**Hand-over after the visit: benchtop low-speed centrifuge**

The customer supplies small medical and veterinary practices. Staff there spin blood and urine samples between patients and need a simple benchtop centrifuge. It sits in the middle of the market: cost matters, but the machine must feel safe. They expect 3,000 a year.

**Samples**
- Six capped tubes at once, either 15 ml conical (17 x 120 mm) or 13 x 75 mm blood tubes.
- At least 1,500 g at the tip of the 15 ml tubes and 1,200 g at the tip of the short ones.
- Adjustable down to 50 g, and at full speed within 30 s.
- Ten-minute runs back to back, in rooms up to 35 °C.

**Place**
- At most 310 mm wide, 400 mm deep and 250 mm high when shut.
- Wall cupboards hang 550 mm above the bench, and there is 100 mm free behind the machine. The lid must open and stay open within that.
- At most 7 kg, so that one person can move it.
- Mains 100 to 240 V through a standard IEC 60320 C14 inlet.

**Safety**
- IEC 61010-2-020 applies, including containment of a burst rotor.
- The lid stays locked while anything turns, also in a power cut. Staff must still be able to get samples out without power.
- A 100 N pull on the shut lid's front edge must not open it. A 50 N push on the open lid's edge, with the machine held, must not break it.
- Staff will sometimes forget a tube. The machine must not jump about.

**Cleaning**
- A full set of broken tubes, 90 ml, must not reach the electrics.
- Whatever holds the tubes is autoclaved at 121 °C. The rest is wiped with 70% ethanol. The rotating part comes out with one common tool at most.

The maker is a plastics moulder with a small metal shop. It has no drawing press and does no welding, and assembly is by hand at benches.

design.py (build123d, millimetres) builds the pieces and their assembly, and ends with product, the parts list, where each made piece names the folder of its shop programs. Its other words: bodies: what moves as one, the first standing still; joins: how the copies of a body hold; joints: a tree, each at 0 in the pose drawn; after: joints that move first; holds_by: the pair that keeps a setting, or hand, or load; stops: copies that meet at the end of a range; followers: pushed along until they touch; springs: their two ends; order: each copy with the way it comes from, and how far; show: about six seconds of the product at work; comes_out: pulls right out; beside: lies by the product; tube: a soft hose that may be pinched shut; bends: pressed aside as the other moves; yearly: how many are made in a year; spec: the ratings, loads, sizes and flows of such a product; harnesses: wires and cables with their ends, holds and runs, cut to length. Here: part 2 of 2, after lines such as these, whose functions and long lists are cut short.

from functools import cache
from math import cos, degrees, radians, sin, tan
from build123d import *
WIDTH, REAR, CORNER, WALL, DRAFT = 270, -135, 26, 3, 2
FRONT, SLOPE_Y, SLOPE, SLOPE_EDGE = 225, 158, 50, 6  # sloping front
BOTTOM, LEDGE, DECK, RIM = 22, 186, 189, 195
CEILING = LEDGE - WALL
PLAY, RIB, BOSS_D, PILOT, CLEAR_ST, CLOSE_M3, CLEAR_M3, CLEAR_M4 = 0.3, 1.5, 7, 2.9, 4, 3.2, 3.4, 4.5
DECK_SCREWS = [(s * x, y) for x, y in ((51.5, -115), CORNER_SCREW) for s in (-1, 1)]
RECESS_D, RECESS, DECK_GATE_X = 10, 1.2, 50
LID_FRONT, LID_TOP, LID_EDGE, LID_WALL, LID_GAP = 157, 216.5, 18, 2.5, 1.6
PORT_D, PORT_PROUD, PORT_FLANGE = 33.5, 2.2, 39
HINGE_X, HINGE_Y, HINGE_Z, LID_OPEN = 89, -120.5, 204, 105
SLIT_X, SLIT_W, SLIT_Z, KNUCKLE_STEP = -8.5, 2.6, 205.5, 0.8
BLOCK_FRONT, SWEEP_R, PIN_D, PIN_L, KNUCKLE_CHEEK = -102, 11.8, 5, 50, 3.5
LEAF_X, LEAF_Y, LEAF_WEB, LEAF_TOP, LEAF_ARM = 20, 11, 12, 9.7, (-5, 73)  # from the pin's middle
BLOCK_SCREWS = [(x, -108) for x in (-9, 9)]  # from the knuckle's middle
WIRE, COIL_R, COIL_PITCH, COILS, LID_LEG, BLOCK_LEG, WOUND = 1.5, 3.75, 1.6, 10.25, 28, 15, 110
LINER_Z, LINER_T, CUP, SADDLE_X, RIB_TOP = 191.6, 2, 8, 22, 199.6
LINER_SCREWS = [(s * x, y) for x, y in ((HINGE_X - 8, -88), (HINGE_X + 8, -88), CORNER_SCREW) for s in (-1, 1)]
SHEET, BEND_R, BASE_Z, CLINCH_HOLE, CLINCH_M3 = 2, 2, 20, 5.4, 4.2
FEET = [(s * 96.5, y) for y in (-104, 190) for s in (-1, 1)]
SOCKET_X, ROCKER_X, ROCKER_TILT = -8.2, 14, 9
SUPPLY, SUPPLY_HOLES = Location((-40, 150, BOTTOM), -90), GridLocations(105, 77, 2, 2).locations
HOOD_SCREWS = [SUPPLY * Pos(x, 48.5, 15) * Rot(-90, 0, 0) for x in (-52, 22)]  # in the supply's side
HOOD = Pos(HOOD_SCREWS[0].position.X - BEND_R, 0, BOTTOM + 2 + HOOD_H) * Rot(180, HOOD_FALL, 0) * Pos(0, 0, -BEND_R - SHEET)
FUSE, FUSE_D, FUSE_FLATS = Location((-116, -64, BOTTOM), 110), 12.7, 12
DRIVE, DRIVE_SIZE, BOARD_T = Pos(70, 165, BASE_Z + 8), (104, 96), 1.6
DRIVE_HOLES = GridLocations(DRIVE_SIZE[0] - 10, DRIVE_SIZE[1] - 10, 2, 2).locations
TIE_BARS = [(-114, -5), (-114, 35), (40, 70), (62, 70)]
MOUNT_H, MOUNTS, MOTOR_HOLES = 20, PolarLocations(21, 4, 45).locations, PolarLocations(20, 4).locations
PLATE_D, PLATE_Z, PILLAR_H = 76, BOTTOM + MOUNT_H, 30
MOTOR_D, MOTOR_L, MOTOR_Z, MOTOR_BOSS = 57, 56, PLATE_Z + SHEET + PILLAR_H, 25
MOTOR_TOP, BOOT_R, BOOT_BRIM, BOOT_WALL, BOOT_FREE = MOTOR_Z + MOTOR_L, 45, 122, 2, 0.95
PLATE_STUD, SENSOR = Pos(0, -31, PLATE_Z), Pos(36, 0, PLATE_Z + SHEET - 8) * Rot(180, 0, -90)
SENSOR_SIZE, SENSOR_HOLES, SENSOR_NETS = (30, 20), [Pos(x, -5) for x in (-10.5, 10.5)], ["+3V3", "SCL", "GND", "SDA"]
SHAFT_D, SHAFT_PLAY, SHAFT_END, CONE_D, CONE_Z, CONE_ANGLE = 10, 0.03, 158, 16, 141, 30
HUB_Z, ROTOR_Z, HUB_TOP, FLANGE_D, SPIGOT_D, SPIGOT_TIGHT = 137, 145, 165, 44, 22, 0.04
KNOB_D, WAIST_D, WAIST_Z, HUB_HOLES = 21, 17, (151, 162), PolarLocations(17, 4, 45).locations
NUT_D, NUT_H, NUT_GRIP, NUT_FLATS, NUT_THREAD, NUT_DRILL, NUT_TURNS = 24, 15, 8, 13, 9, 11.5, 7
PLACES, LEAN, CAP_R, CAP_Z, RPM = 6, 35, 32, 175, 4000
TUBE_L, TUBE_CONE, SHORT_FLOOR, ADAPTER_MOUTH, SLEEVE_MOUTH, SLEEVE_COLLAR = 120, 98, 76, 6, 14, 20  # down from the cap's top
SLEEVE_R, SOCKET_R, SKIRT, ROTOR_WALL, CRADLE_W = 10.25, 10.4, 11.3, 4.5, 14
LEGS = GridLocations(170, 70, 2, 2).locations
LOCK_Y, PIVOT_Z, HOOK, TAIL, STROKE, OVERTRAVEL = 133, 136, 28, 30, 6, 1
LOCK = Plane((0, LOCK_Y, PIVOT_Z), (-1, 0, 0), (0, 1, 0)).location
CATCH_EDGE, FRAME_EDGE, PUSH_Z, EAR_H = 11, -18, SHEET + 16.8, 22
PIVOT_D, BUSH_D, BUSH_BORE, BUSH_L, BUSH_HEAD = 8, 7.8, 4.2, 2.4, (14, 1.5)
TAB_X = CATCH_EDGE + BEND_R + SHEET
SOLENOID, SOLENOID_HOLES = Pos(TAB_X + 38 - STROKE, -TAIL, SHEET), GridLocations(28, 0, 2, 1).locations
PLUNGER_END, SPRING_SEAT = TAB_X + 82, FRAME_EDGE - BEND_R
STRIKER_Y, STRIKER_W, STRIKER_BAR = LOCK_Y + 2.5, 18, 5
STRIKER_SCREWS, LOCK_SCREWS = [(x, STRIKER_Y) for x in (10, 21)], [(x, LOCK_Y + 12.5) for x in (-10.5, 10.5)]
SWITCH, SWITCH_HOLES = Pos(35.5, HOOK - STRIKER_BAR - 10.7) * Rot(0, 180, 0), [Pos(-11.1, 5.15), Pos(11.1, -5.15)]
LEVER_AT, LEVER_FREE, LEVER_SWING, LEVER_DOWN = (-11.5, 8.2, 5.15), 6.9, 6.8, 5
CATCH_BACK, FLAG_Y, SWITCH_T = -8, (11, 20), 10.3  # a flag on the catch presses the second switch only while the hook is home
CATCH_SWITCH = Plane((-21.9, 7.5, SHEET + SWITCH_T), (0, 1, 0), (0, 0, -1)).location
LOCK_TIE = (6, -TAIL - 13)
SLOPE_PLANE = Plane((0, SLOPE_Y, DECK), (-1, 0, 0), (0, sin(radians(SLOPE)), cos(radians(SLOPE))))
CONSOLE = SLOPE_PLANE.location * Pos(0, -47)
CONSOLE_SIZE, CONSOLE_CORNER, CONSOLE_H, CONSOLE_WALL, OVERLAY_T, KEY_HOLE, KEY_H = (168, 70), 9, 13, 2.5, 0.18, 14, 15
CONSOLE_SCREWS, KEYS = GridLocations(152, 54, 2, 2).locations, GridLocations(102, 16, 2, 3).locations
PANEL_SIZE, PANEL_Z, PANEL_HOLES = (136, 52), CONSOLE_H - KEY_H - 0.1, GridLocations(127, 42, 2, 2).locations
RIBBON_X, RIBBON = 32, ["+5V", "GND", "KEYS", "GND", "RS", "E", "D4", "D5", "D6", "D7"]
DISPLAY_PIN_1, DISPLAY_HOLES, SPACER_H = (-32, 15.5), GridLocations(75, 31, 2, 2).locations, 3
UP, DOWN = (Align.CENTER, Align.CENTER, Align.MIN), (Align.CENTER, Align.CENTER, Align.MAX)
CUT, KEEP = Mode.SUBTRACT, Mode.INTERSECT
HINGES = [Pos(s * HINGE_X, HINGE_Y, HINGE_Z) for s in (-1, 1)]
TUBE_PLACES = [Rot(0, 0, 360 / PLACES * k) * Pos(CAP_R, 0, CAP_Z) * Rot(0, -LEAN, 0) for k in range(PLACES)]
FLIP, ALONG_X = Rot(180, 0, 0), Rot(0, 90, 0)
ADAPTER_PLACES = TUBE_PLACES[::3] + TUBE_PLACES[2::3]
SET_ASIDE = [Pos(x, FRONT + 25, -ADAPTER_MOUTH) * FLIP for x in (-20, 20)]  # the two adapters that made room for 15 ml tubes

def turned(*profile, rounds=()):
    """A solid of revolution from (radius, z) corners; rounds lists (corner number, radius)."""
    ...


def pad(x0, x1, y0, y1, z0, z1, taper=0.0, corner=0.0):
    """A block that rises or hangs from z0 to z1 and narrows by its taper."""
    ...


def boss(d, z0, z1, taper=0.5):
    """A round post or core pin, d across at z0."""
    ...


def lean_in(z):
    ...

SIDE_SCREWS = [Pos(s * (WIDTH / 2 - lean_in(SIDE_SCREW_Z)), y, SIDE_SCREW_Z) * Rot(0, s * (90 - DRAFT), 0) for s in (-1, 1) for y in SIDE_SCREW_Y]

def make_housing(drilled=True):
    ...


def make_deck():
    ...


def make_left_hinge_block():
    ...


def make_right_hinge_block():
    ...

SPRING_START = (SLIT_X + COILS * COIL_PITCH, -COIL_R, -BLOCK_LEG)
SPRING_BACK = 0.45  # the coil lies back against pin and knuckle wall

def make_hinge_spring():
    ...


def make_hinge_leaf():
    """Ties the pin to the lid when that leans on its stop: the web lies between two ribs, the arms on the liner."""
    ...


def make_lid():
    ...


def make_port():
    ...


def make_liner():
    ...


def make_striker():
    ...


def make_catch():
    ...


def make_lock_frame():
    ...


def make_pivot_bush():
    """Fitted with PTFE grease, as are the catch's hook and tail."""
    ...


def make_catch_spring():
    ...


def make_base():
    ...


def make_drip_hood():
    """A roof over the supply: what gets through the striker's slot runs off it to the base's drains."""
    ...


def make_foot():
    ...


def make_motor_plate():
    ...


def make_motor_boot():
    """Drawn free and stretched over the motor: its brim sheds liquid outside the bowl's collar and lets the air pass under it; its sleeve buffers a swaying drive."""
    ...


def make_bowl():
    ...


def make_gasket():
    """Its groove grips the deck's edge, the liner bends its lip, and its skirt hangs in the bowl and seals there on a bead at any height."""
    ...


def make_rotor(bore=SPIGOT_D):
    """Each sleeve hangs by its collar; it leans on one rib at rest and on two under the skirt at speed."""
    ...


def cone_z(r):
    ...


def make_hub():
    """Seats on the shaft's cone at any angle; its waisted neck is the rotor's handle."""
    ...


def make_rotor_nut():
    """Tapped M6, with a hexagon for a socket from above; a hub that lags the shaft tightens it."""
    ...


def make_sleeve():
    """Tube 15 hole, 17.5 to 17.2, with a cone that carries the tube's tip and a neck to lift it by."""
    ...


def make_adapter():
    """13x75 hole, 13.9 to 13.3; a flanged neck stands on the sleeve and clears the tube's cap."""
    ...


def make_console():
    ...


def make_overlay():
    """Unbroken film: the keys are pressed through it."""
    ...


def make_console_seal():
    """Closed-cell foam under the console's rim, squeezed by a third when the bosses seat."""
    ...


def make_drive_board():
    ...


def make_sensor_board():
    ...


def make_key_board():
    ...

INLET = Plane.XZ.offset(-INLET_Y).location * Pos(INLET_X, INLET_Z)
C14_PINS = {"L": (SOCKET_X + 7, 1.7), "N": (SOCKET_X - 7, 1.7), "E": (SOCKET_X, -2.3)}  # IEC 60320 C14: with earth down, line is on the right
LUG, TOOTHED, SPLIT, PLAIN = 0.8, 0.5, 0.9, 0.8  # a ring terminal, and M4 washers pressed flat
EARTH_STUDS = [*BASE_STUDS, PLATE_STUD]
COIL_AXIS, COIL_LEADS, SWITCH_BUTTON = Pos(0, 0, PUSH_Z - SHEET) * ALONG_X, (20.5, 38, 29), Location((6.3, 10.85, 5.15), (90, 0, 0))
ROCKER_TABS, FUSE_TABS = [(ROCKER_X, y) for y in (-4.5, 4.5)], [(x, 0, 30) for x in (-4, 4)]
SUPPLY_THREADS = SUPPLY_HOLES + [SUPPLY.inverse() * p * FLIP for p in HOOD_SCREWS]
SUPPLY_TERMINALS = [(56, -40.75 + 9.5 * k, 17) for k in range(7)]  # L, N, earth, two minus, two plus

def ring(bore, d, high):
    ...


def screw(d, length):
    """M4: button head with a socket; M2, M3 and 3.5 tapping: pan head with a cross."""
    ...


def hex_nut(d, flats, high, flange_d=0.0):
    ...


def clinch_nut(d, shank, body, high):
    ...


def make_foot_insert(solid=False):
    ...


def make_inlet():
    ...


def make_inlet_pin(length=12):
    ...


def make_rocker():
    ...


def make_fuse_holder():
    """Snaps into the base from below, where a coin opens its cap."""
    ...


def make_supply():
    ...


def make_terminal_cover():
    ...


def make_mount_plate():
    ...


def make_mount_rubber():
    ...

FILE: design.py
def make_motor():
    with BuildPart() as motor:
        add(turned((0, 0), (MOTOR_D / 2, 0), (MOTOR_D / 2, MOTOR_L), (MOTOR_BOSS / 2, MOTOR_L), (MOTOR_BOSS / 2, MOTOR_L + 2), (SHAFT_D / 2 + 0.03, MOTOR_L + 2),
                   (SHAFT_D / 2 + 0.03, 10), (0, 10), rounds=[(2, 3)]))
        with Locations(MOTOR_HOLES):
            Cylinder(2, 9, align=UP, mode=CUT)
    return motor.part


def make_motor_shaft():
    """With a coned collar over the bearing, a pilot and an M6 end."""
    r, collar, tip = (SHAFT_D - SHAFT_PLAY) / 2, MOTOR_TOP + 3, HUB_TOP + NUT_TURNS
    cone = [(x, cone_z(x)) for x in (CONE_D / 2, r)]
    return turned((0, MOTOR_Z + 10), (r, MOTOR_Z + 10), (r, collar), (CONE_D / 2, collar), *cone, (r, SHAFT_END - 2), (3, SHAFT_END), (3, tip), (0, tip))


def make_solenoid():
    with BuildPart() as solenoid:
        add([pad(-25, 25, -18, 18, 0, 2), pad(-25, -23, -18, 18, 0, 31), pad(23, 25, -18, 18, 0, 31)])
        with Locations(COIL_AXIS):
            add(boss(12, -25, -10, 0))  # fixed core
            add([boss(12.2, 0, 26, 0), boss(4.2, -26, 0, 0)], mode=CUT)
        with Locations(SOLENOID_HOLES):
            Cylinder(2, 2, align=UP, mode=CUT)
    return solenoid.part


def make_solenoid_coil():
    with BuildPart() as coil:
        with Locations(COIL_AXIS):
            Cylinder(13.8, 46)
            add([pad(-14.2, 14.2, -17.75, 17.75, s * 22, s * 23) for s in (-1, 1)])
            Cylinder(6.1, 46, mode=CUT)
        with Locations([Location((COIL_LEADS[0] + s, *COIL_LEADS[1:]), (90, 0, 0)) for s in (-1, 1)]):
            Cylinder(0.6, 32, align=UP)
    return coil.part


def make_plunger():
    """Switched on: push pin, core, clip and fork."""
    with BuildPart() as plunger, Locations(COIL_AXIS):
        add([boss(4, -38, -10, 0), boss(12, -10, 44, 0), boss(15.2, 33, 33.6, 0)])
        add([pad(-6, 6, -1.8, 1.8, 34, 44), Location((0, 0, 38.8), (90, 0, 0)) * boss(4, -6, 6, 0)], mode=CUT)
    return plunger.part


def make_microswitch():
    with BuildPart() as switch:
        add(pad(-13.9, 13.9, -7.95, 7.95, 0, SWITCH_T, corner=1))
        add([pad(-13, -10, 7, 9.2, z, z + 2.4) for z in (0, 7.9)])
        add([pad(-9.25, -8.75, -15.95, 0, 2.75, 7.55), *(pad(0, 21.9, y - 0.25, y + 0.25, 2.75, 7.55) for y in (4.5, -1.5))])  # common, closed and open tabs
        with Locations(LEVER_AT):
            Cylinder(0.8, 8.3, mode=CUT)
        add(SWITCH_BUTTON * boss(4, 0, 9, 0), mode=CUT)
        with Locations(SWITCH_HOLES):
            Hole(3.1 / 2)
    return switch.part


def make_switch_lever(length=50):
    with BuildPart() as lever:
        with Locations(Location(LEVER_AT, LEVER_FREE)):
            Cylinder(0.7, 8.1)
            add(pad(0, length, 0.4, 0.9, -2.2, 2.2))
        add(SWITCH_BUTTON * boss(3, 0, 4, 0))
    return lever.part


def make_display():
    with BuildPart() as display:
        add([pad(-40, 40, -18, 18, 0, BOARD_T), pad(-35.65, 35.65, -12.15, 12.15, BOARD_T, BOARD_T + 7.6)])
        with Locations((DISPLAY_PIN_1[0] + 7.5 * 2.54, DISPLAY_PIN_1[1])):
            Box(40.6, 2.5, SPACER_H, align=DOWN)
        with Locations(DISPLAY_HOLES):
            Hole(1.25)
    return display.part


def make_key_switch():
    with BuildPart() as switch:
        Box(12, 12, 3.5, align=UP)
        add(boss(7, 2.4, 3.5, 0), mode=CUT)
    return switch.part


def make_key_stem():
    return boss(6.8, 2.7, KEY_H, 0)


if __name__ == "__main__":
    m2x8, m3x4, m3x6, m3x14, m4x5, m4x8, m4x10, m4x12, m4x40, st13 = (
        screw(*size) for size in ((2, 8), (3, 4), (3, 6), (3, 14), (4, 5), (4, 8), (4, 10), (4, 12), (4, 40), (3.5, 13)))
    nut, flange_nut, small_nut, clinch = hex_nut(4, 7, 3.2), hex_nut(4, 7, 4.6, 10), hex_nut(2, 4, 1.6), clinch_nut(4, CLINCH_HOLE, 7.9, 2)
    lock_washer, spring_washer, washer, on_split = ring(4.3, 8, TOOTHED), ring(4.1, 7.6, SPLIT), ring(4.3, 9, PLAIN), Pos(0, 0, SPLIT)
    foot, foot_insert, sleeve, adapter = make_foot(), make_foot_insert(), make_sleeve(), make_adapter()
    mount_plate, mount_rubber, hinge_spring, hinge_leaf = make_mount_plate(), make_mount_rubber(), make_hinge_spring(), make_hinge_leaf()
    microswitch, key_switch, key_stem, inlet_pin = make_microswitch(), make_key_switch(), make_key_stem(), make_inlet_pin()
    tube = turned((0, 0), (11, 0), (11, -11), (8.45, -11), (8.3, -TUBE_CONE), (2, -TUBE_L), (0, -TUBE_L))
    short_tube = turned((0, 5), (8, 5), (8, -11), (6.3, -11), (6.2, -SHORT_FLOOR), (0, -SHORT_FLOOR), rounds=[(4, 5.5)])
    under, panel, push = Pos(0, 0, BASE_Z) * FLIP, CONSOLE * Pos(0, 0, PANEL_Z), LOCK * Pos(0, -TAIL, PUSH_Z) * ALONG_X
    foot_seats, motor_seats = [Pos(*p, BOTTOM) for p in FEET], [p * Pos(0, 0, PLATE_Z) * FLIP for p in MOTOR_HOLES]
    hub_seats, frame_seats = [p * Pos(0, 0, ROTOR_Z + ROTOR_WALL + PLAIN) for p in HUB_HOLES], [Pos(*p, DECK + PLAIN) for p in LOCK_SCREWS]
    pivot_seat, solenoid_seats = LOCK * Pos(0, 0, SHEET + BUSH_L + BUSH_HEAD[1]), [LOCK * SOLENOID * p * Pos(0, 0, -SHEET) * FLIP for p in SOLENOID_HOLES]
    hinge_seats = [Pos(s * HINGE_X + x, y, CEILING) * FLIP for s in (-1, 1) for x, y in BLOCK_SCREWS]
    switch_seats = [LOCK * SWITCH * p * Pos(0, 0, SWITCH_T) for p in SWITCH_HOLES] + [LOCK * CATCH_SWITCH * p * FLIP for p in SWITCH_HOLES]
    pressed, board_seats = Location(LEVER_AT, -LEVER_DOWN) * Pos(LEVER_AT).inverse(), [DRIVE * p for p in DRIVE_HOLES] + [SENSOR * p for p in SENSOR_HOLES]
    assembly = Compound(children=[
        Location() * make_base(),  # Base-1
        *[Pos(*p, BASE_Z) * foot for p in FEET],  # Foot
        *[Pos(*p, BASE_Z) * foot_insert for p in FEET],  # Foot insert
        *[p * spring_washer for p in foot_seats],  # Foot lock washer
        *[p * on_split * m4x8 for p in foot_seats],  # Foot screw
        *[p * Pos(0, 0, -WALL - PLAY - SHEET) * FLIP * clinch for p in SIDE_SCREWS],  # Base clinch nut
        *[p * boss(4, 0, 12, 0) for p in EARTH_STUDS],  # Earth stud
        *[p * Pos(0, 0, SHEET + LUG) * lock_washer for p in EARTH_STUDS],  # Earth lock washer
        *[p * Pos(0, 0, SHEET + LUG + TOOTHED) * nut for p in EARTH_STUDS],  # Earth nut
        INLET * make_inlet(),  # Inlet-1
        *[INLET * Pos(*C14_PINS[pole], -13.5) * inlet_pin for pole in "LN"],  # Inlet pin
        INLET * Pos(*C14_PINS["E"], -13.5) * make_inlet_pin(15),  # Inlet earth pin-1
        INLET * Pos(ROCKER_X, 0, 2) * Rot(-ROCKER_TILT, 0, 0) * make_rocker(),  # Rocker-1
        FUSE * make_fuse_holder(),  # Fuse holder-1
        SUPPLY * make_supply(),  # Power supply-1
        SUPPLY * make_terminal_cover(),  # Terminal cover-1
        *[SUPPLY * p * Pos(0, 0, -SHEET) * FLIP * m3x4 for p in SUPPLY_HOLES],  # Supply screw
        HOOD * make_drip_hood(),  # Drip hood-1
        *[p * Pos(0, 0, SHEET) * m3x4 for p in HOOD_SCREWS],  # Hood screw
        *[p * Pos(0, 0, -8) * ring(3, 4.2, 8) for p in board_seats],  # Standoff
        DRIVE * make_drive_board(),  # Drive board-1
        *[p * Pos(0, 0, BOARD_T) * m3x6 for p in board_seats[:4]],  # Drive board screw
        SENSOR * make_sensor_board(),  # Sensor board-1
        *[p * Pos(0, 0, BOARD_T) * m3x6 for p in board_seats[4:]],  # Sensor board screw
        *[p * q * mount_plate for q in (Pos(0, 0, BOTTOM), Pos(0, 0, BOTTOM + MOUNT_H) * FLIP) for p in MOUNTS],  # Mount plate
        *[p * Pos(0, 0, BOTTOM) * mount_rubber for p in MOUNTS],  # Mount rubber
        *[p * q * flange_nut for q in (under, Pos(0, 0, PLATE_Z + SHEET)) for p in MOUNTS],  # Mount nut
        Pos(0, 0, PLATE_Z) * make_motor_plate(),  # Motor plate-1
        *[p * Pos(0, 0, PLATE_Z + SHEET) * ring(4.3, 8, PILLAR_H) for p in MOTOR_HOLES],  # Motor spacer
        Pos(0, 0, MOTOR_Z) * make_motor(),  # Motor-1
        Location() * make_motor_boot(),  # Motor boot-1
        *[p * spring_washer for p in motor_seats],  # Motor lock washer
        *[p * on_split * m4x40 for p in motor_seats],  # Motor screw
        Location() * make_motor_shaft(),  # Motor shaft-1
        Location() * make_bowl(),  # Bowl-1
        *[p * Pos(0, 0, BOTTOM) * FLIP * turned((2, 0), (2.5, 0), (2.5, -8), (2, -8)) for p in LEGS],  # Leg insert
        *[p * under * m4x8 for p in LEGS],  # Bowl screw
        Location() * make_hub(),  # Hub-1
        Location() * make_rotor(),  # Rotor-1
        *[p * FLIP * washer for p in hub_seats],  # Hub washer
        *[p * spring_washer for p in hub_seats],  # Hub lock washer
        *[p * on_split * m4x12 for p in hub_seats],  # Hub screw
        Pos(0, 0, HUB_TOP) * make_rotor_nut(),  # Rotor nut-1
        *[p * sleeve for p in TUBE_PLACES],  # Sleeve
        *[p * adapter for p in ADAPTER_PLACES + SET_ASIDE],  # Adapter
        *[p * short_tube for p in TUBE_PLACES[::3]],  # Short tube
        *[p * tube for p in TUBE_PLACES[1::3]],  # Tube
        Location() * make_housing(),  # Housing-1
        *[p * washer for p in SIDE_SCREWS],  # Housing washer
        *[p * Pos(0, 0, PLAIN) * m4x8 for p in SIDE_SCREWS],  # Housing screw
        Location() * make_deck(),  # Deck-1
        *[Pos(*p, DECK - RECESS) * st13 for p in DECK_SCREWS],  # Deck screw
        Location() * make_gasket(),  # Gasket-1
        Location() * make_left_hinge_block(),  # Left hinge block-1
        Location() * make_right_hinge_block(),  # Right hinge block-1
        *[p * washer for p in hinge_seats],  # Hinge washer
        *[p * Pos(0, 0, PLAIN) * st13 for p in hinge_seats],  # Hinge screw
        *[p * ALONG_X * Pos(0, 0, -PIN_L / 2) * boss(PIN_D, 0, PIN_L, 0) for p in HINGES],  # Hinge pin
        *[p * Pos(0, -SPRING_BACK) * hinge_spring for p in HINGES],  # Hinge spring
        *[p * Pos(0, 0, LEAF_TOP) * Rot(0, 180, 0) * hinge_leaf for p in HINGES],  # Hinge leaf
        Location() * make_lid(),  # Lid-1
        Location() * make_port(),  # Port-1
        Location() * make_liner(),  # Liner-1
        *[Pos(*p, LINER_Z + CUP) * FLIP * st13 for p in LINER_SCREWS],  # Liner screw
        Pos(BEND_R + SHEET / 2, STRIKER_Y, LINER_Z + CUP) * Rot(0, 180, 0) * make_striker(),  # Striker-1
        *[Pos(*p, LINER_Z + CUP - SHEET) * FLIP * st13 for p in STRIKER_SCREWS],  # Striker screw
        LOCK * make_lock_frame(),  # Lock frame-1
        *[p * FLIP * clinch for p in (LOCK, *(Pos(*q, CEILING - SHEET) for q in LOCK_SCREWS))],  # Lock clinch nut
        *[p * Pos(0, 0, -SWITCH_T - SHEET) * FLIP * clinch_nut(3, CLINCH_M3, 6.3, 1.5) for p in switch_seats],  # Switch clinch nut
        *[p * FLIP * washer for p in frame_seats],  # Frame washer
        *[p * spring_washer for p in frame_seats],  # Frame lock washer
        *[p * on_split * m4x12 for p in frame_seats],  # Lock screw
        LOCK * Pos(0, 0, SHEET + 0.1) * make_catch(),  # Catch-1
        LOCK * Pos(0, 0, SHEET) * make_pivot_bush(),  # Pivot bush-1
        pivot_seat * spring_washer,  # Pivot lock washer-1
        pivot_seat * on_split * m4x10,  # Pivot screw-1
        push * Pos(0, 0, SPRING_SEAT - SHEET) * boss(4, 0, 25, 0),  # Guide stud-1
        push * Pos(0, 0, SPRING_SEAT) * make_catch_spring(),  # Catch spring-1
        LOCK * SOLENOID * make_solenoid(),  # Solenoid-1
        LOCK * SOLENOID * make_solenoid_coil(),  # Solenoid coil-1
        LOCK * SOLENOID * Pos(STROKE, 0) * make_plunger(),  # Plunger-1
        *[p * spring_washer for p in solenoid_seats],  # Solenoid lock washer
        *[p * on_split * m4x5 for p in solenoid_seats],  # Solenoid screw
        LOCK * SWITCH * microswitch,  # Lid switch-1
        LOCK * SWITCH * pressed * make_switch_lever(),  # Switch lever-1
        LOCK * CATCH_SWITCH * microswitch,  # Catch switch-1
        LOCK * CATCH_SWITCH * pressed * make_switch_lever(26),  # Catch switch lever-1
        *[p * m3x14 for p in switch_seats],  # Switch screw
        CONSOLE * make_console_seal(),  # Console seal-1
        CONSOLE * make_console(),  # Console-1
        *[CONSOLE * p * Pos(0, 0, -WALL) * FLIP * st13 for p in CONSOLE_SCREWS],  # Console screw
        CONSOLE * Pos(0, 0, CONSOLE_H) * make_overlay(),  # Overlay-1
        panel * Pos(0, 0, -BOARD_T) * make_key_board(),  # Key board-1
        *[panel * p * Pos(0, 0, -BOARD_T) * FLIP * st13 for p in PANEL_HOLES],  # Key board screw
        panel * Pos(0, 0, SPACER_H) * make_display(),  # Display-1
        *[panel * p * ring(2.2, 4, SPACER_H) for p in DISPLAY_HOLES],  # Display spacer
        *[panel * p * Pos(0, 0, SPACER_H + BOARD_T) * m2x8 for p in DISPLAY_HOLES],  # Display screw
        *[panel * p * Pos(0, 0, -BOARD_T) * FLIP * small_nut for p in DISPLAY_HOLES],  # Display nut
        *[panel * p * key_switch for p in KEYS],  # Key switch
        *[panel * p * key_stem for p in KEYS],  # Key stem
    ])


def copies(piece, last, first=1):
    return [f"{piece}-{k}" for k in range(first, last + 1)]


def thread(d, start, end, male=False):
    return {"male": male, "d": d, "pitch": {3: 0.5, 4: 0.7, 6: 1}[d], "from": start, "to": end}


def tapped(d, deep, places=(Pos(),)):
    return [thread(d, p.position, (p * Pos(0, 0, deep)).position) for p in places]


def unit(name, material, finish, grams, **more):
    return {"bought": name, "material": material, "finish": finish, "grams": grams, **more}


def at(place, *point):
    return (place * Pos(*point)).position


def way(place, *direction):
    return at(place, *direction) - place.position


def put(names, side, travel=40):
    return {"put": [names] if isinstance(names, str) else names, "from": side, "travel": travel}


ABOVE, BELOW, LEFT, RIGHT, BEHIND, AHEAD = (0, 0, 1), (0, 0, -1), (-1, 0, 0), (1, 0, 0), (0, -1, 0), (0, 1, 0)
OUTSIDE, INSIDE = SLOPE_PLANE.z_dir, -SLOPE_PLANE.z_dir
LID_PUSHED = round(degrees(OVERTRAVEL / (LOCK_Y + SHEET - HINGE_Y)), 2)
WHITE, SLATE, OPEN = "#f2f1f3 plastic", "#4a515d plastic", {"release": STROKE, "lid": LID_OPEN}
MADE = {
    ("ABS V0", WHITE): ["Housing", "Lid"], ("ABS V0", SLATE): ["Deck", "Console"], ("ABS V0", "#8d8886 plastic"): ["Liner"],
    ("PA6-GF30", SLATE): ["Left hinge block", "Right hinge block"], ("PA6-GF30 V0", "light grey plastic"): ["Bowl"],
    ("PA6-GF30", "black plastic"): ["Rotor"], ("PP medical", "#1d7f8c plastic"): ["Sleeve", "Adapter"], ("PC", "clear"): ["Port"],
    ("PET", "clear"): ["Overlay"], ("rubber EPDM", "black rubber"): ["Gasket", "Motor boot"], ("rubber NBR", "black rubber"): ["Foot"], ("foam", "black rubber"): ["Console seal"],
    ("galvanised steel DX51D", "zinc steel"): ["Base", "Lock frame"], ("aluminium 5052-H32", "aluminium"): ["Motor plate", "Drip hood"],
    ("stainless steel 304", "stainless steel"): ["Striker", "Catch", "Hinge leaf"],
    ("aluminium 6061-T6", "aluminium"): ["Hub"], ("stainless steel 303", "stainless steel"): ["Rotor nut"], ("brass C360", "brass"): ["Pivot bush"],
    ("spring steel", "zinc steel"): ["Hinge spring", "Catch spring"], ("FR4", "green"): ["Drive board", "Key board", "Sensor board"]}
MORE = {"Hinge spring": {"flexible": True}, "Overlay": {"flexible": True}, "Rotor nut": {"threads": tapped(6, NUT_THREAD)}}
INLET_UNIT = "IEC appliance inlet with rocker switch, C14, 10 A 250 V, snap-in, 50 x 24.6"
SUPPLY_UNIT = "enclosed power supply 24 V 108 W, 4.5 A, 129 x 97 x 30, input 100 to 240 V"
MOUNT_UNIT = "rubber buffer mount 15 x 20 M4, 40 Shore A, two studs 10 mm"
MOTOR_UNIT = "brushless DC motor 57 x 56, 24 V 60 W, 4000 rpm, Hall sensors, 10 mm shaft with seat cone and M6 end"  # shaft end made to order
SOLENOID_UNIT = "pull or push solenoid 24 V, 20 W, frame 50 x 36 x 31, stroke 12"  # ordered without its spring; about 12 N at half stroke
SWITCH_UNIT = "lever microswitch V3, long lever 50 mm, 5 A 250 V"
CATCH_SWITCH_UNIT = "lever microswitch V3, lever 26 mm, 5 A 250 V"
KEY_UNIT = "tactile key switch 12 x 12 x 15, 12 V 50 mA, 2.6 N"


def end(on, by, place, point, out, **more):
    return {"on": on, "by": by, "at": at(place, *point), "out": out, **more}


def plug(ref, **more):
    return {"board": "Drive board-1", "ref": ref, **more}


def tie(k):
    return {"tie": "Base-1", "at": (*TIE_BARS[k], BOTTOM + 3), "along": AHEAD}


def tab(place):
    return end("Inlet-1", "spade 4.8", INLET, (*place, -24.5), AHEAD, row=ABOVE)


def fuse_tab(k):
    return end("Fuse holder-1", "spade 4.8", FUSE * Pos(0, 0, 2.5), FUSE_TABS[k], ABOVE, row=way(FUSE, AHEAD))


def terminal(k):
    return end("Power supply-1", "fork", SUPPLY, SUPPLY_TERMINALS[k], BEHIND, row=ABOVE)


def stud(k, out):
    return end(f"Earth stud-{k + 1}", "ring M4", EARTH_STUDS[k], (0, 0, SHEET), out, row=ABOVE)


def motor_leads(turn):
    return end("Motor-1", "lead", Rot(0, 0, turn), (MOTOR_D / 2 - 4, 0, MOTOR_Z), BELOW, row=way(Rot(0, 0, turn), AHEAD))


def jumper(name, net, size, start, finish, *run):
    return {"name": name, "after": "Drive board screw-1", "ends": {"a": start, "b": finish}, "runs": [["a", *run, "b"]], "wires": [[net, "a.1", "b.1", *size]]}


# Wiring: live runs from the inlet through fuse and rocker to the supply
LIVE, NEUTRAL, EARTH = ("0.75 mm2 brown", 0.8), ("0.75 mm2 blue", 0.8), ("0.75 mm2 green-yellow",)
COMMON_TAB, OPEN_TAB = (-9, -14.5, SWITCH_T / 2), (20.5, -1.5, SWITCH_T / 2)
HARNESSES = [
    jumper("Earth lead", "PE", EARTH, tab(C14_PINS["E"]), stud(0, LEFT), 65),
    jumper("Supply earth lead", "PE", EARTH, stud(1, BEHIND), terminal(2), 90, (-88, 56, 27)),
    jumper("Motor earth lead", "PE", EARTH, stud(2, LEFT) | {"after": "Mount nut-1"}, stud(3, BEHIND), 104, (10, -88, 36)) | {"after": "Mount nut-5"},
    jumper("Fuse lead", "L", LIVE, tab(C14_PINS["L"]), fuse_tab(1), 80),
    jumper("Switch lead", "L fused", LIVE, fuse_tab(0), tab(ROCKER_TABS[0]), 90),
    {"name": "Mains", "after": "Drive board screw-1",
     "ends": {"switch": tab(ROCKER_TABS[1]), "inlet": tab(C14_PINS["N"]), "live": terminal(0), "neutral": terminal(1)},
     "holds": {"fork": {"at": (-96, -58, 48), "along": (-1, 1, 0)}, "rear": tie(0), "front": tie(1)},
     "runs": [["switch", 48, "fork"], ["inlet", 41, "fork"], {"via": ["fork", 70, "rear", 41, "front"], "cover": "sleeve"}, ["front", 70, "live"], ["front", 75, "neutral"]],
     "wires": [["L switched", "switch.1", "live.1", *LIVE], ["N", "inlet.1", "neutral.1", *NEUTRAL]]},
    {"name": "24 V", "after": "Drive board screw-1", "ends": {"minus": terminal(4), "plus": terminal(5), "board": plug("J1")},
     "holds": {"fork": {"at": (-10, 62, 36), "along": RIGHT}},
     "runs": [["minus", 45, "fork"], ["plus", 35, "fork"], {"via": ["fork", 90, (22, 95, 50), "board"], "cover": "twisted"}],
     "wires": [["GND", "minus.1", "board.1", "AWG18 black", 3.2], ["+24V", "plus.1", "board.2", "AWG18 red", 3.2]]},
    {"name": "Motor", "after": "@drive", "ends": {"motor": motor_leads(22), "board": plug("J2")}, "holds": {"tie": tie(3)},
     "runs": [{"via": ["motor", 110, "tie", 85, "board"], "cover": "sleeve"}],
     "wires": [[net, f"motor.{k}", f"board.{k}", f"AWG20 {colour}", 2.5] for k, net, colour in ((1, "U", "yellow"), (2, "V", "red"), (3, "W", "black"))]},
    {"name": "Sensors", "after": "@drive",
     "ends": {"motor": motor_leads(68), "hall": plug("J3"), "sensor": {"board": "Sensor board-1", "ref": "J1"}, "sway": plug("J6")},
     "holds": {"tie": tie(2), "fork": {"at": (17, 140, 54), "along": AHEAD}},
     "runs": [{"via": ["motor", 90, (12, 36, 50), "tie"], "cover": "sleeve"}, ["sensor", 90, (62, 25, 29), "tie"], {"via": ["tie", 90, (16, 105, 36), "fork"], "cover": "sleeve"},
              ["fork", 35, "hall"], ["fork", 28, "sway"]],
     "wires": [*[[net, f"motor.{k}", f"hall.{k}", f"AWG26 {colour}", 0.02]
                 for k, (net, colour) in enumerate({"+5V": "red", "HALL_A": "blue", "HALL_B": "green", "HALL_C": "white", "GND": "black"}.items(), 1)],
               *[[net, f"sensor.{k}", f"sway.{k}", f"AWG26 {colour}", 0.01] for k, (net, colour) in enumerate(zip(SENSOR_NETS, ("orange", "yellow", "brown", "grey")), 1)]]},
    {"name": "Lock", "after": "Solenoid screw-1",
     "ends": {"coil": end("Solenoid coil-1", "lead", LOCK * SOLENOID, COIL_LEADS, ABOVE, row=RIGHT, pitch=2), "board": plug("J4", after="@top"),
              "lid common": end("Lid switch-1", "spade 4.8", LOCK * SWITCH, COMMON_TAB, BELOW, row=AHEAD),
              "lid open": end("Lid switch-1", "spade 4.8", LOCK * SWITCH, OPEN_TAB, RIGHT, row=AHEAD),
              "catch common": end("Catch switch-1", "spade 4.8", LOCK * CATCH_SWITCH, COMMON_TAB, RIGHT, row=AHEAD),
              "catch open": end("Catch switch-1", "flag 4.8", LOCK * CATCH_SWITCH, OPEN_TAB, AHEAD, row=ABOVE)},
     "holds": {"tie": {"tie": "Lock frame-1", "at": at(LOCK, *LOCK_TIE, -1.6), "along": BELOW}, "fork": {"at": (28, 162, 84), "along": AHEAD},
               "tape": {"by": "tape", "on": "Solenoid coil-1", "at": at(LOCK * SOLENOID, 0, 0, 32), "along": BELOW}},
     "runs": [["lid common", 55, "tie"], ["lid open", 70, "tie"], ["tie", 60, (6, 138, 77), "fork"], ["catch common", 75, "fork"], ["catch open", 95, (36, 157, 140), "fork"],
              ["coil", 65, (-62, 171, 145), "tape", 100, (-20, 160, 80), "fork"], {"via": ["fork", 150, (60, 200, 85), (55, 180, 70), "board"], "cover": "sleeve"}],
     "wires": [["VCOIL", "board.1", "coil.1", "AWG24 red", 0.83], ["COIL", "board.2", "coil.2", "AWG24 black", 0.83], ["+12V", "board.3", "lid common.1", "AWG24 orange", 0.02],
               ["SHUT", "lid open.1", "catch common.1", "AWG24 grey", 0.02], ["VDRV", "board.4", "catch open.1", "AWG24 white", 0.02]]},
    {"name": "Panel ribbon", "after": "@console", "ends": {"keys": {"board": "Key board-1", "ref": "J1", "exit": way(CONSOLE, BEHIND)}, "board": plug("J5", exit=AHEAD, after="@top")},
     "holds": {"tape": {"by": "tape", "on": "Housing-1", "at": (RIBBON_X, FRONT - WALL - lean_in(95) - 0.7, 95), "along": BELOW, "row": RIGHT}},
     "runs": [["keys", 70, "tape", 165, *[(RIBBON_X, y, z) for y, z in ((186, 80), (215, 68), (187, 56), (214, 44))], "board"]],
     "cables": [{"kind": "ribbon 10-way", "from": "keys", "to": "board",
                 "cores": [[net, str(k), str(k), "grey", 0.03] for k, net in enumerate(RIBBON, 1)]}]}]


def act(name, joint, grip, place, hold, by, *curve):
    return {"act": name, "joint": joint, "from": curve[0][0], "to": curve[-1][0], "grip": grip, "at": place, "hold": hold, "by": by, "curve": curve, "source": "worked"}


NUT_OFF, LID_RIM, HINGE_SPRINGS = 360 * NUT_TURNS, (0, LID_FRONT, DECK + LID_GAP + 2), copies("Hinge spring", 2)
TUBE_OUT, SHORT_OUT = 110, 75
ACTS = [
    act("switch on", "power", "Rocker-1", at(INLET, ROCKER_X, -6, 6), "Housing-1", ["toggle spring of the bought switch"], (0, 0), (7, 5), (11, -2), (17, 0), (18, 5)),
    act("key press", "key 1", "Key stem-1", at(CONSOLE * KEYS[0], 0, 0, PANEL_Z + KEY_H), "Housing-1", ["dome of the bought switch"], (0, 0), (0.18, 2.6), (0.25, 1.3), (0.3, 3)),
    act("raise lid", "lid", "Lid-1", LID_RIM, "Housing-1", HINGE_SPRINGS, (0, -0.4), (20, 0), (40, 0.1), (60, 0), (LID_OPEN, -0.7)),
    act("seat rotor", "rotor", "Hub-1", (0, WAIST_D / 2, sum(WAIST_Z) / 2), "Housing-1", [["Hub-1", "Motor shaft-1"]], (120, -4.5), (0, -4.5)),
    act("rotor fix", "nut", "Rotor nut-1", (NUT_D / 2, 0, HUB_TOP + NUT_GRIP / 2), "Rotor-1", [["Rotor nut-1", "Hub-1"]], (NUT_OFF, 5), (40, 10), (0, 2000)),
    act("adapter from sleeve", "adapter", "Adapter-1", at(TUBE_PLACES[0], 0, 11.5, -ADAPTER_MOUTH - 1), "Rotor-1", [["Adapter-1", "Sleeve-1"]], (0, 0.2), (SHORT_OUT, 0.15)),
    act("tube into hole", "tube", "Tube-1", at(TUBE_PLACES[1], 0, 11, -5), "Rotor-1", [["Tube-1", "Sleeve-2"]], (TUBE_OUT, -0.15), (1, -0.15), (0, 0.3)),
    act("lid latch", "lid", "Lid-1", (0, STRIKER_Y, LID_TOP), "Housing-1", [*HINGE_SPRINGS, "Catch spring-1", ["Gasket-1", "Liner-1"], ["Striker-1", "Catch-1"]],
        (LID_OPEN, 0.8), (40, 0.1), (2.5, 0.6), (2.3, 7), (1.5, 12), (1.2, 3), (0.2, 4), (0, 7)),
    act("tube from hole", "short tube", "Short tube-1", at(TUBE_PLACES[0], 0, 8, -6), "Rotor-1", [["Short tube-1", "Adapter-1"]], (0, 0.12), (SHORT_OUT, 0.1))]

product = {
    "name": "Benchtop low-speed centrifuge",
    "yearly": 3000,
    "pieces": {
        **{name: {"folder": name.lower().replace(" ", "_"), "material": material, "finish": finish, **MORE.get(name, {})}
           for (material, finish), names in MADE.items() for name in names},
        **{name: {"bought": size} for size, names in {
            "ISO7380 M4x5": ["Solenoid screw"], "ISO7380 M4x8": ["Foot screw", "Bowl screw", "Housing screw"], "ISO7380 M4x40": ["Motor screw"],
            "ISO7380 M4x10": ["Pivot screw"], "ISO7380 M4x12": ["Hub screw", "Lock screw"], "ISO7045 M3x6": ["Drive board screw", "Sensor board screw"],
            "ISO7045 M3x4": ["Supply screw", "Hood screw"], "ISO7045 M3x14": ["Switch screw"], "ISO7045 M2x8": ["Display screw"], "ISO4032 M2": ["Display nut"],
            "TAPPING 3.5x13": ["Deck screw", "Hinge screw", "Liner screw", "Striker screw", "Console screw", "Key board screw"], "CLINCH M3": ["Switch clinch nut"],
            "CLINCH M4": ["Base clinch nut", "Lock clinch nut"], "STUD M4x12": ["Earth stud"], "STUD M4x25": ["Guide stud"], "STANDOFF M3x8": ["Standoff"],
            "ISO4032 M4": ["Earth nut"], "INSERT M4x8": ["Leg insert"],
            "ISO7089 M4": ["Hub washer", "Housing washer", "Frame washer", "Hinge washer"], "ISO2338 5x50": ["Hinge pin"],
        }.items() for name in names},
        **{f"{name} lock washer": unit("spring lock washer M4, DIN 127 B, 4.1 x 7.6 x 0.9", "spring steel", "zinc steel", 0.2)
           for name in ("Foot", "Motor", "Hub", "Frame", "Pivot", "Solenoid")},
        "Earth lock washer": unit("toothed lock washer DIN 6798 A 4.3", "spring steel", "zinc steel", 0.13),
        "Mount nut": unit("serrated flange nut M4, class 8, zinc plated", "steel, class 8", "zinc steel", 1.46, threads=tapped(4, 4.6)),
        "Motor spacer": unit("aluminium round spacer M4 x 30, plain, outside 8", "aluminium", "aluminium", 2.9),
        "Display spacer": unit("round spacer M2 x 3, bore 2.2, outside 4, nylon", "pa6", "white plastic", 0.03),
        "Foot insert": unit("blind mould-in insert M4, hexagon 10 x 8 with a waist", "brass", "brass", 3.9, threads=tapped(4, -6)),
        "Inlet": unit(INLET_UNIT, "pa6", "black plastic", 15),

        "Inlet pin": unit(INLET_UNIT, "brass", "chrome", 0.8),
        "Inlet earth pin": unit(INLET_UNIT, "brass", "chrome", 1),
        "Rocker": unit(INLET_UNIT, "pc", "black plastic", 1.2),
        "Fuse holder": unit("snap-in panel fuse holder 5 x 20 with T2A 250 V fuse, 4.8 mm tabs", "pa6", "black plastic", 7),
        "Power supply": unit(SUPPLY_UNIT, "aluminium", "aluminium", 340, threads=tapped(3, 2, SUPPLY_THREADS)),
        "Terminal cover": unit(SUPPLY_UNIT, "pc", "clear", 2),
        "Mount plate": unit(MOUNT_UNIT, "zinc steel", "zinc steel", 2.9, threads=[thread(4, (0, 0, 0), (0, 0, -10), True)]),
        "Mount rubber": unit(MOUNT_UNIT, "rubber NR", "black rubber", 3),
        "Motor": unit(MOTOR_UNIT, "aluminium and copper", "black paint", 550, threads=tapped(4, 9, MOTOR_HOLES)),
        "Motor shaft": unit(MOTOR_UNIT, "stainless steel", "steel", 55, threads=[thread(6, (0, 0, SHAFT_END), (0, 0, HUB_TOP + NUT_TURNS), True)]),
        "Solenoid": unit(SOLENOID_UNIT, "zinc steel", "zinc steel", 76, threads=tapped(4, 2, SOLENOID_HOLES)),
        "Solenoid coil": unit(SOLENOID_UNIT, "copper wire", "black tape", 131),
        "Plunger": unit(SOLENOID_UNIT, "nickel-plated steel", "steel", 48),
        "Lid switch": unit(SWITCH_UNIT, "pbt", "black plastic", 6.1),
        "Switch lever": unit(SWITCH_UNIT, "stainless steel 304", "stainless steel", 1),
        "Catch switch": unit(CATCH_SWITCH_UNIT, "pbt", "black plastic", 6.1),
        "Catch switch lever": unit(CATCH_SWITCH_UNIT, "stainless steel 304", "stainless steel", 0.62),
        "Display": unit("character LCD module 1602, 16 x 2, 80 x 36, 5 V, with pin header", "glass and epoxy board", "blue, lit", 33),
        "Key switch": unit(KEY_UNIT, "pa6", "black plastic", 0.85),
        "Key stem": unit(KEY_UNIT, "pom", "grey plastic", 0.6),
        "Tube": unit("conical tube 15 ml, 17 x 120, capped and filled", "PP", "clear", 24, prop=True),
        "Short tube": unit("sample tube 13 x 75, capped and filled", "PET", "clear", 11, prop=True)},
    "bodies": {
        "frame": ["Base-1"],  # motor and plate sway on their rubber mounts
        "lid": ["Lid-1", "Liner-1", "Port-1", "Striker-1", *copies("Liner screw", 6), *copies("Striker screw", 2), *copies("Hinge pin", 2), *copies("Hinge leaf", 2)],
        "catch": ["Catch-1"], "plunger": ["Plunger-1"], "switch lever": ["Switch lever-1"], "catch switch lever": ["Catch switch lever-1"], "rocker": ["Rocker-1"],
        "shaft": ["Motor shaft-1"], "nut": ["Rotor nut-1"], "tube": ["Tube-1"], "adapter": ["Adapter-1"], "short tube": ["Short tube-1"],
        "rotor": ["Rotor-1", "Hub-1", *copies("Hub screw", 4), *copies("Hub washer", 4), *copies("Hub lock washer", 4),
                  *copies("Sleeve", PLACES), "Tube-2", *copies("Adapter", 4, 2), "Short tube-2"],  # every sleeve, adapter and tube lifts out singly
        **{f"key {k}": [f"Key stem-{k}"] for k in range(1, 7)}},
    "joins": [
        *[[f"Foot-{k}", f"Foot insert-{k}", "overmould"] for k in range(1, 5)],
        # nuts, studs and standoffs are clinched: the sheet flows into an undercut in each shank
        *[[c, "Base-1", "press"] for c in copies("Base clinch nut", 4) + copies("Earth stud", 3) + copies("Standoff", 4)],
        *[[c, "Motor plate-1", "press"] for c in ["Earth stud-4", *copies("Standoff", 6, 5)]],
        *[[c, "Lock frame-1", "press"] for c in copies("Lock clinch nut", 3) + copies("Switch clinch nut", 4) + ["Guide stud-1"]],
        *[[c, "Bowl-1", "press"] for c in copies("Leg insert", 4)],  # knurled, and pressed in hot
        *[[c, "Rotor-1", "rests"] for c in copies("Sleeve", PLACES)],
        ["Tube-2", "Sleeve-5", "rests"], ["Short tube-2", "Adapter-2", "rests"], *[[f"Adapter-{k}", f"Sleeve-{n}", "rests"] for k, n in ((2, 4), (3, 3), (4, 6))],
        ["Rotor-1", "Hub-1", "press"], ["Motor boot-1", "Motor-1", "press"],
        ["Inlet-1", "Base-1", "snap"], ["Fuse holder-1", "Base-1", "snap"],
        ["Overlay-1", "Console-1", "glue"], ["Console seal-1", "Console-1", "glue"],  # both stick by their own adhesive backs
        *[[c, "Key board-1", "solder"] for c in copies("Key switch", 6) + ["Display-1"]]],
    "joints": [
        {"name": "release", "type": "slide", "on": "frame", "moves": "plunger", "at": at(LOCK, TAB_X, -TAIL, PUSH_Z), "axis": RIGHT, "range": [0, STROKE]},
        {"name": "catch", "type": "hinge", "on": "frame", "moves": "catch", "at": at(LOCK, 0, 0, 1.5 * SHEET), "axis": BEHIND, "range": [0, 13]},
        {"name": "lid", "type": "hinge", "on": "frame", "moves": "lid", "at": [0, HINGE_Y, HINGE_Z], "axis": RIGHT, "range": [-LID_PUSHED, LID_OPEN],
         "after": {"release": STROKE}, "holds_by": ["Catch-1", "Striker-1"]},  # release is needed only to leave the catch; open, it stays by springs and weight
        *[{"name": name, "type": "hinge", "on": "frame", "moves": lever, "at": at(LOCK * place, LEVER_AT), "axis": BEHIND, "range": [LEVER_DOWN - LEVER_SWING, LEVER_DOWN]}
          for name, lever, place in (("lid switch", "switch lever", SWITCH), ("catch switch", "catch switch lever", CATCH_SWITCH))],
        {"name": "power", "type": "hinge", "on": "frame", "moves": "rocker", "at": at(INLET, ROCKER_X, 0, 2), "axis": RIGHT, "range": [0, 2 * ROCKER_TILT],
         "holds_by": ["Rocker-1", "Inlet-1"]},
        {"name": "spin", "type": "hinge", "on": "frame", "moves": "shaft", "at": [0, 0, MOTOR_TOP], "axis": ABOVE},
        {"name": "nut", "type": "screw", "on": "shaft", "moves": "nut", "at": [0, 0, HUB_TOP], "axis": ABOVE, "pitch": 1, "range": [0, NUT_OFF],
         "comes_out": True, "after": OPEN},
        {"name": "rotor", "type": "slide", "on": "shaft", "moves": "rotor", "at": [0, 0, ROTOR_Z], "axis": ABOVE, "range": [0, 120], "comes_out": True, "holds_by": "hand",
         "after": {**OPEN, "nut": NUT_OFF}},  # lifted by hand with the nut off; in use the nut clamps it on the cone, which drives it
        *[{"name": name, "type": "slide", "on": on, "moves": name, "at": TUBE_PLACES[k].position, "axis": way(TUBE_PLACES[k], ABOVE), "range": [0, travel],
           "comes_out": True, "holds_by": "hand", "after": OPEN} for name, on, k, travel in (("tube", "rotor", 1, TUBE_OUT), ("adapter", "rotor", 0, SHORT_OUT), ("short tube", "adapter", 0, SHORT_OUT))],
        *[{"name": f"key {k}", "type": "slide", "on": "frame", "moves": f"key {k}", "at": (CONSOLE * p).position, "axis": INSIDE, "range": [0, 0.3]}
          for k, p in enumerate(KEYS, 1)]],
    "stops": [*[{"joint": "lid", "at": LID_OPEN, "between": ["Lid-1", f"{side} hinge block-1"]} for side in ("Left", "Right")],
              {"joint": "lid", "at": -LID_PUSHED, "between": ["Striker-1", "Lock frame-1"]},
              {"joint": "release", "at": 0, "between": ["Plunger-1", "Lock frame-1"]},
              {"joint": "release", "at": STROKE, "between": ["Plunger-1", "Solenoid-1"]}],
    "followers": [{"joint": "catch", "between": ["Catch-1", "Plunger-1"], "toward": -1},  # the falling striker also cams it aside
                  {"joint": "lid switch", "between": ["Switch lever-1", "Striker-1"], "toward": 1},
                  {"joint": "catch switch", "between": ["Catch switch lever-1", "Catch-1"], "toward": 1}],
    "bends": [["Gasket-1", "Liner-1"]],  # lip and bead are drawn free, into the liner and the bowl's wall
    "springs": [
        {"copy": "Catch spring-1", "from": ["frame", at(LOCK, SPRING_SEAT, -TAIL, PUSH_Z)], "to": ["catch", at(LOCK, TAB_X - SHEET, -TAIL, PUSH_Z)]},
        *[{"copy": f"Hinge spring-{k}", "from": ["frame", at(p, SPRING_START)], "to": ["lid", at(p, SLIT_X, LID_LEG, COIL_R)]} for k, p in enumerate(HINGES, 1)]],
    "harnesses": HARNESSES,
    "beside": copies("Adapter", 6, 5),
    "spec": {"size": [WIDTH, FRONT - REAR, LID_TOP + PORT_PROUD], "grams": 6000, "volts": 230, "watts": 70, "rpm": RPM, "rcf": 1800, "range_c": [2, 40],
             "mates": [["Sleeve-2", "tube 15 hole"], ["Adapter-1", "13x75 hole"]], "wetted": ["Sleeve-2", "Adapter-1"], "meets": ["water", "ethanol", "autoclave"],  # wetted only if a tube leaks
             "acts": ACTS},
    "order": [
        {"put": ["Base-1"]},
        put(copies("Base clinch nut", 2), RIGHT, 8), put(copies("Base clinch nut", 4, 3), LEFT, 8),
        put(copies("Earth stud", 3) + copies("Standoff", 4), BELOW),
        {"group": "feet", "steps": [{"put": copies("Foot insert", 4)}, put(copies("Foot", 4), BELOW)]},
        put("@feet", BELOW), put(copies("Foot lock washer", 4), ABOVE), put(copies("Foot screw", 4), ABOVE),
        put(["Inlet-1", "Rocker-1", "Inlet earth pin-1", *copies("Inlet pin", 2)], BEHIND), put("Fuse holder-1", BELOW),
        {"group": "supply", "steps": [{"put": ["Power supply-1", "Terminal cover-1"]}, put("Drip hood-1", RIGHT, 110), put(copies("Hood screw", 2), RIGHT)]},
        put("@supply", ABOVE), put("Drive board-1", ABOVE),
        put(copies("Supply screw", 4), BELOW), put(copies("Drive board screw", 4), ABOVE), put(copies("Earth lock washer", 2), ABOVE), put(copies("Earth nut", 2), ABOVE),
        {"group": "drive", "steps": [
            {"put": ["Motor plate-1"]}, put("Earth stud-4", BELOW), put(copies("Standoff", 6, 5), ABOVE), put("Sensor board-1", BELOW), put(copies("Sensor board screw", 2), BELOW),
            put(copies("Mount plate", 8) + copies("Mount rubber", 4), BELOW), put(copies("Mount nut", 8, 5), ABOVE), put("Earth lock washer-4", ABOVE), put("Earth nut-4", ABOVE),
            put(copies("Motor spacer", 4), ABOVE), put(["Motor-1", "Motor shaft-1"], ABOVE), put(copies("Motor lock washer", 4), BELOW), put(copies("Motor screw", 4), BELOW, 80)]},
        put("@drive", ABOVE), put(copies("Mount nut", 4), BELOW), put("Earth lock washer-3", ABOVE), put("Earth nut-3", ABOVE),
        {"group": "bowl", "steps": [{"put": ["Bowl-1"]}, put(copies("Leg insert", 4), BELOW)]},
        put("@bowl", ABOVE, 150), put(copies("Bowl screw", 4), BELOW), put("Motor boot-1", ABOVE, 70),
        {"group": "rotor", "steps": [{"put": ["Hub-1"]}, put("Rotor-1", ABOVE, 70), put(copies("Hub washer", 4), ABOVE),
                                     put(copies("Hub lock washer", 4), ABOVE), put(copies("Hub screw", 4), ABOVE)]},
        put("@rotor", ABOVE, 120), put("Rotor nut-1", ABOVE),
        *[put(c, way(p, ABOVE), 130) for piece, places in (("Sleeve", TUBE_PLACES), ("Adapter", ADAPTER_PLACES), ("Short tube", TUBE_PLACES[::3]), ("Tube", TUBE_PLACES[1::3]))
          for c, p in zip(copies(piece, PLACES), places)],  # the user loads adapters and tubes later, through the open lid
        {"group": "top", "steps": [
            {"put": ["Housing-1"]},
            {"group": "deck", "steps": [{"put": ["Deck-1"]}, put("Gasket-1", ABOVE)]},  # folded into the mouth and worked onto its edge
            put("@deck", ABOVE), put(copies("Deck screw", 4), ABOVE),
            {"group": "lock", "steps": [
                {"put": ["Lock frame-1"]}, put("Lock clinch nut-1", BEHIND), put(copies("Lock clinch nut", 3, 2), BELOW, 10), put("Guide stud-1", RIGHT),
                put(copies("Switch clinch nut", 2), AHEAD), put(copies("Switch clinch nut", 4, 3), BEHIND), put("Catch spring-1", LEFT, 30),
                {"put": ["Catch-1"], "path": [(-STROKE, 0, 0), (0, 40, 0)]}, put("Pivot bush-1", AHEAD), put("Pivot lock washer-1", AHEAD), put("Pivot screw-1", AHEAD),
                put(["Lid switch-1", "Switch lever-1"], BEHIND), put(copies("Switch screw", 2), BEHIND),
                put(["Catch switch-1", "Catch switch lever-1"], RIGHT), put(copies("Switch screw", 4, 3), AHEAD),
                put(["Solenoid-1", "Solenoid coil-1", "Plunger-1"], AHEAD), put(copies("Solenoid lock washer", 2), BEHIND), put(copies("Solenoid screw", 2), BEHIND)]},
            put("@lock", BELOW, 180), put(copies("Frame washer", 2), ABOVE), put(copies("Frame lock washer", 2), ABOVE), put(copies("Lock screw", 2), ABOVE),
            {"group": "lid", "steps": [
                {"put": ["Liner-1"]}, put(["Left hinge block-1", "Right hinge block-1"], BELOW), put(copies("Hinge spring", 2), BELOW), put(copies("Hinge leaf", 2), ABOVE),
                put("Hinge pin-1", LEFT, 70), put("Hinge pin-2", RIGHT, 70), put("Port-1", ABOVE), put("Lid-1", ABOVE),
                put(["Striker-1", *copies("Liner screw", 6)], BELOW), put(copies("Striker screw", 2), BELOW, 60)]},
            put("@lid", ABOVE, 50),  # it goes on standing open, with its springs slack, and is then shut
            put(copies("Hinge washer", 4), BELOW, 180), put(copies("Hinge screw", 4), BELOW, 180),
            {"group": "console", "steps": [
                {"put": ["Key board-1"]}, put(copies("Display spacer", 4), OUTSIDE), put(["Display-1", *copies("Key switch", 6), *copies("Key stem", 6)], OUTSIDE),
                put(copies("Display screw", 4), OUTSIDE), put(copies("Display nut", 4), INSIDE),
                put("Console-1", OUTSIDE), put(copies("Key board screw", 4), INSIDE), put("Overlay-1", OUTSIDE), put("Console seal-1", INSIDE)]},
            put("@console", OUTSIDE),
            *[{"put": copies("Console screw", last, last - 1), "path": [INSIDE * 15, (x, 0, 0), (0, 0, -160)]} for last, x in ((2, 35), (4, -35))]]},
        put("@top", ABOVE, 180), *[put(copies(piece, k + 1, k), way(SIDE_SCREWS[k], ABOVE)) for k in (1, 3) for piece in ("Housing washer", "Housing screw")],
        put(copies("Adapter", 6, 5), ABOVE)],
    "show": [{"move": {"power": 2 * ROCKER_TILT}, "seconds": 0.3}, {"light": True, "seconds": 0.3}, {"move": {"spin": 1440}, "seconds": 0.8, "steady": True},
             {"move": {"release": STROKE}, "seconds": 0.2}, {"move": {"lid": LID_OPEN}, "seconds": 1.4}, {"move": {"spin": 1800}, "seconds": 1},
             {"move": {"tube": TUBE_OUT}, "seconds": 0.8}, {"move": {"tube": 0}, "seconds": 0.6}, {"move": {"lid": 0}, "seconds": 1}, {"move": {"release": 0}, "seconds": 0.2}],
}
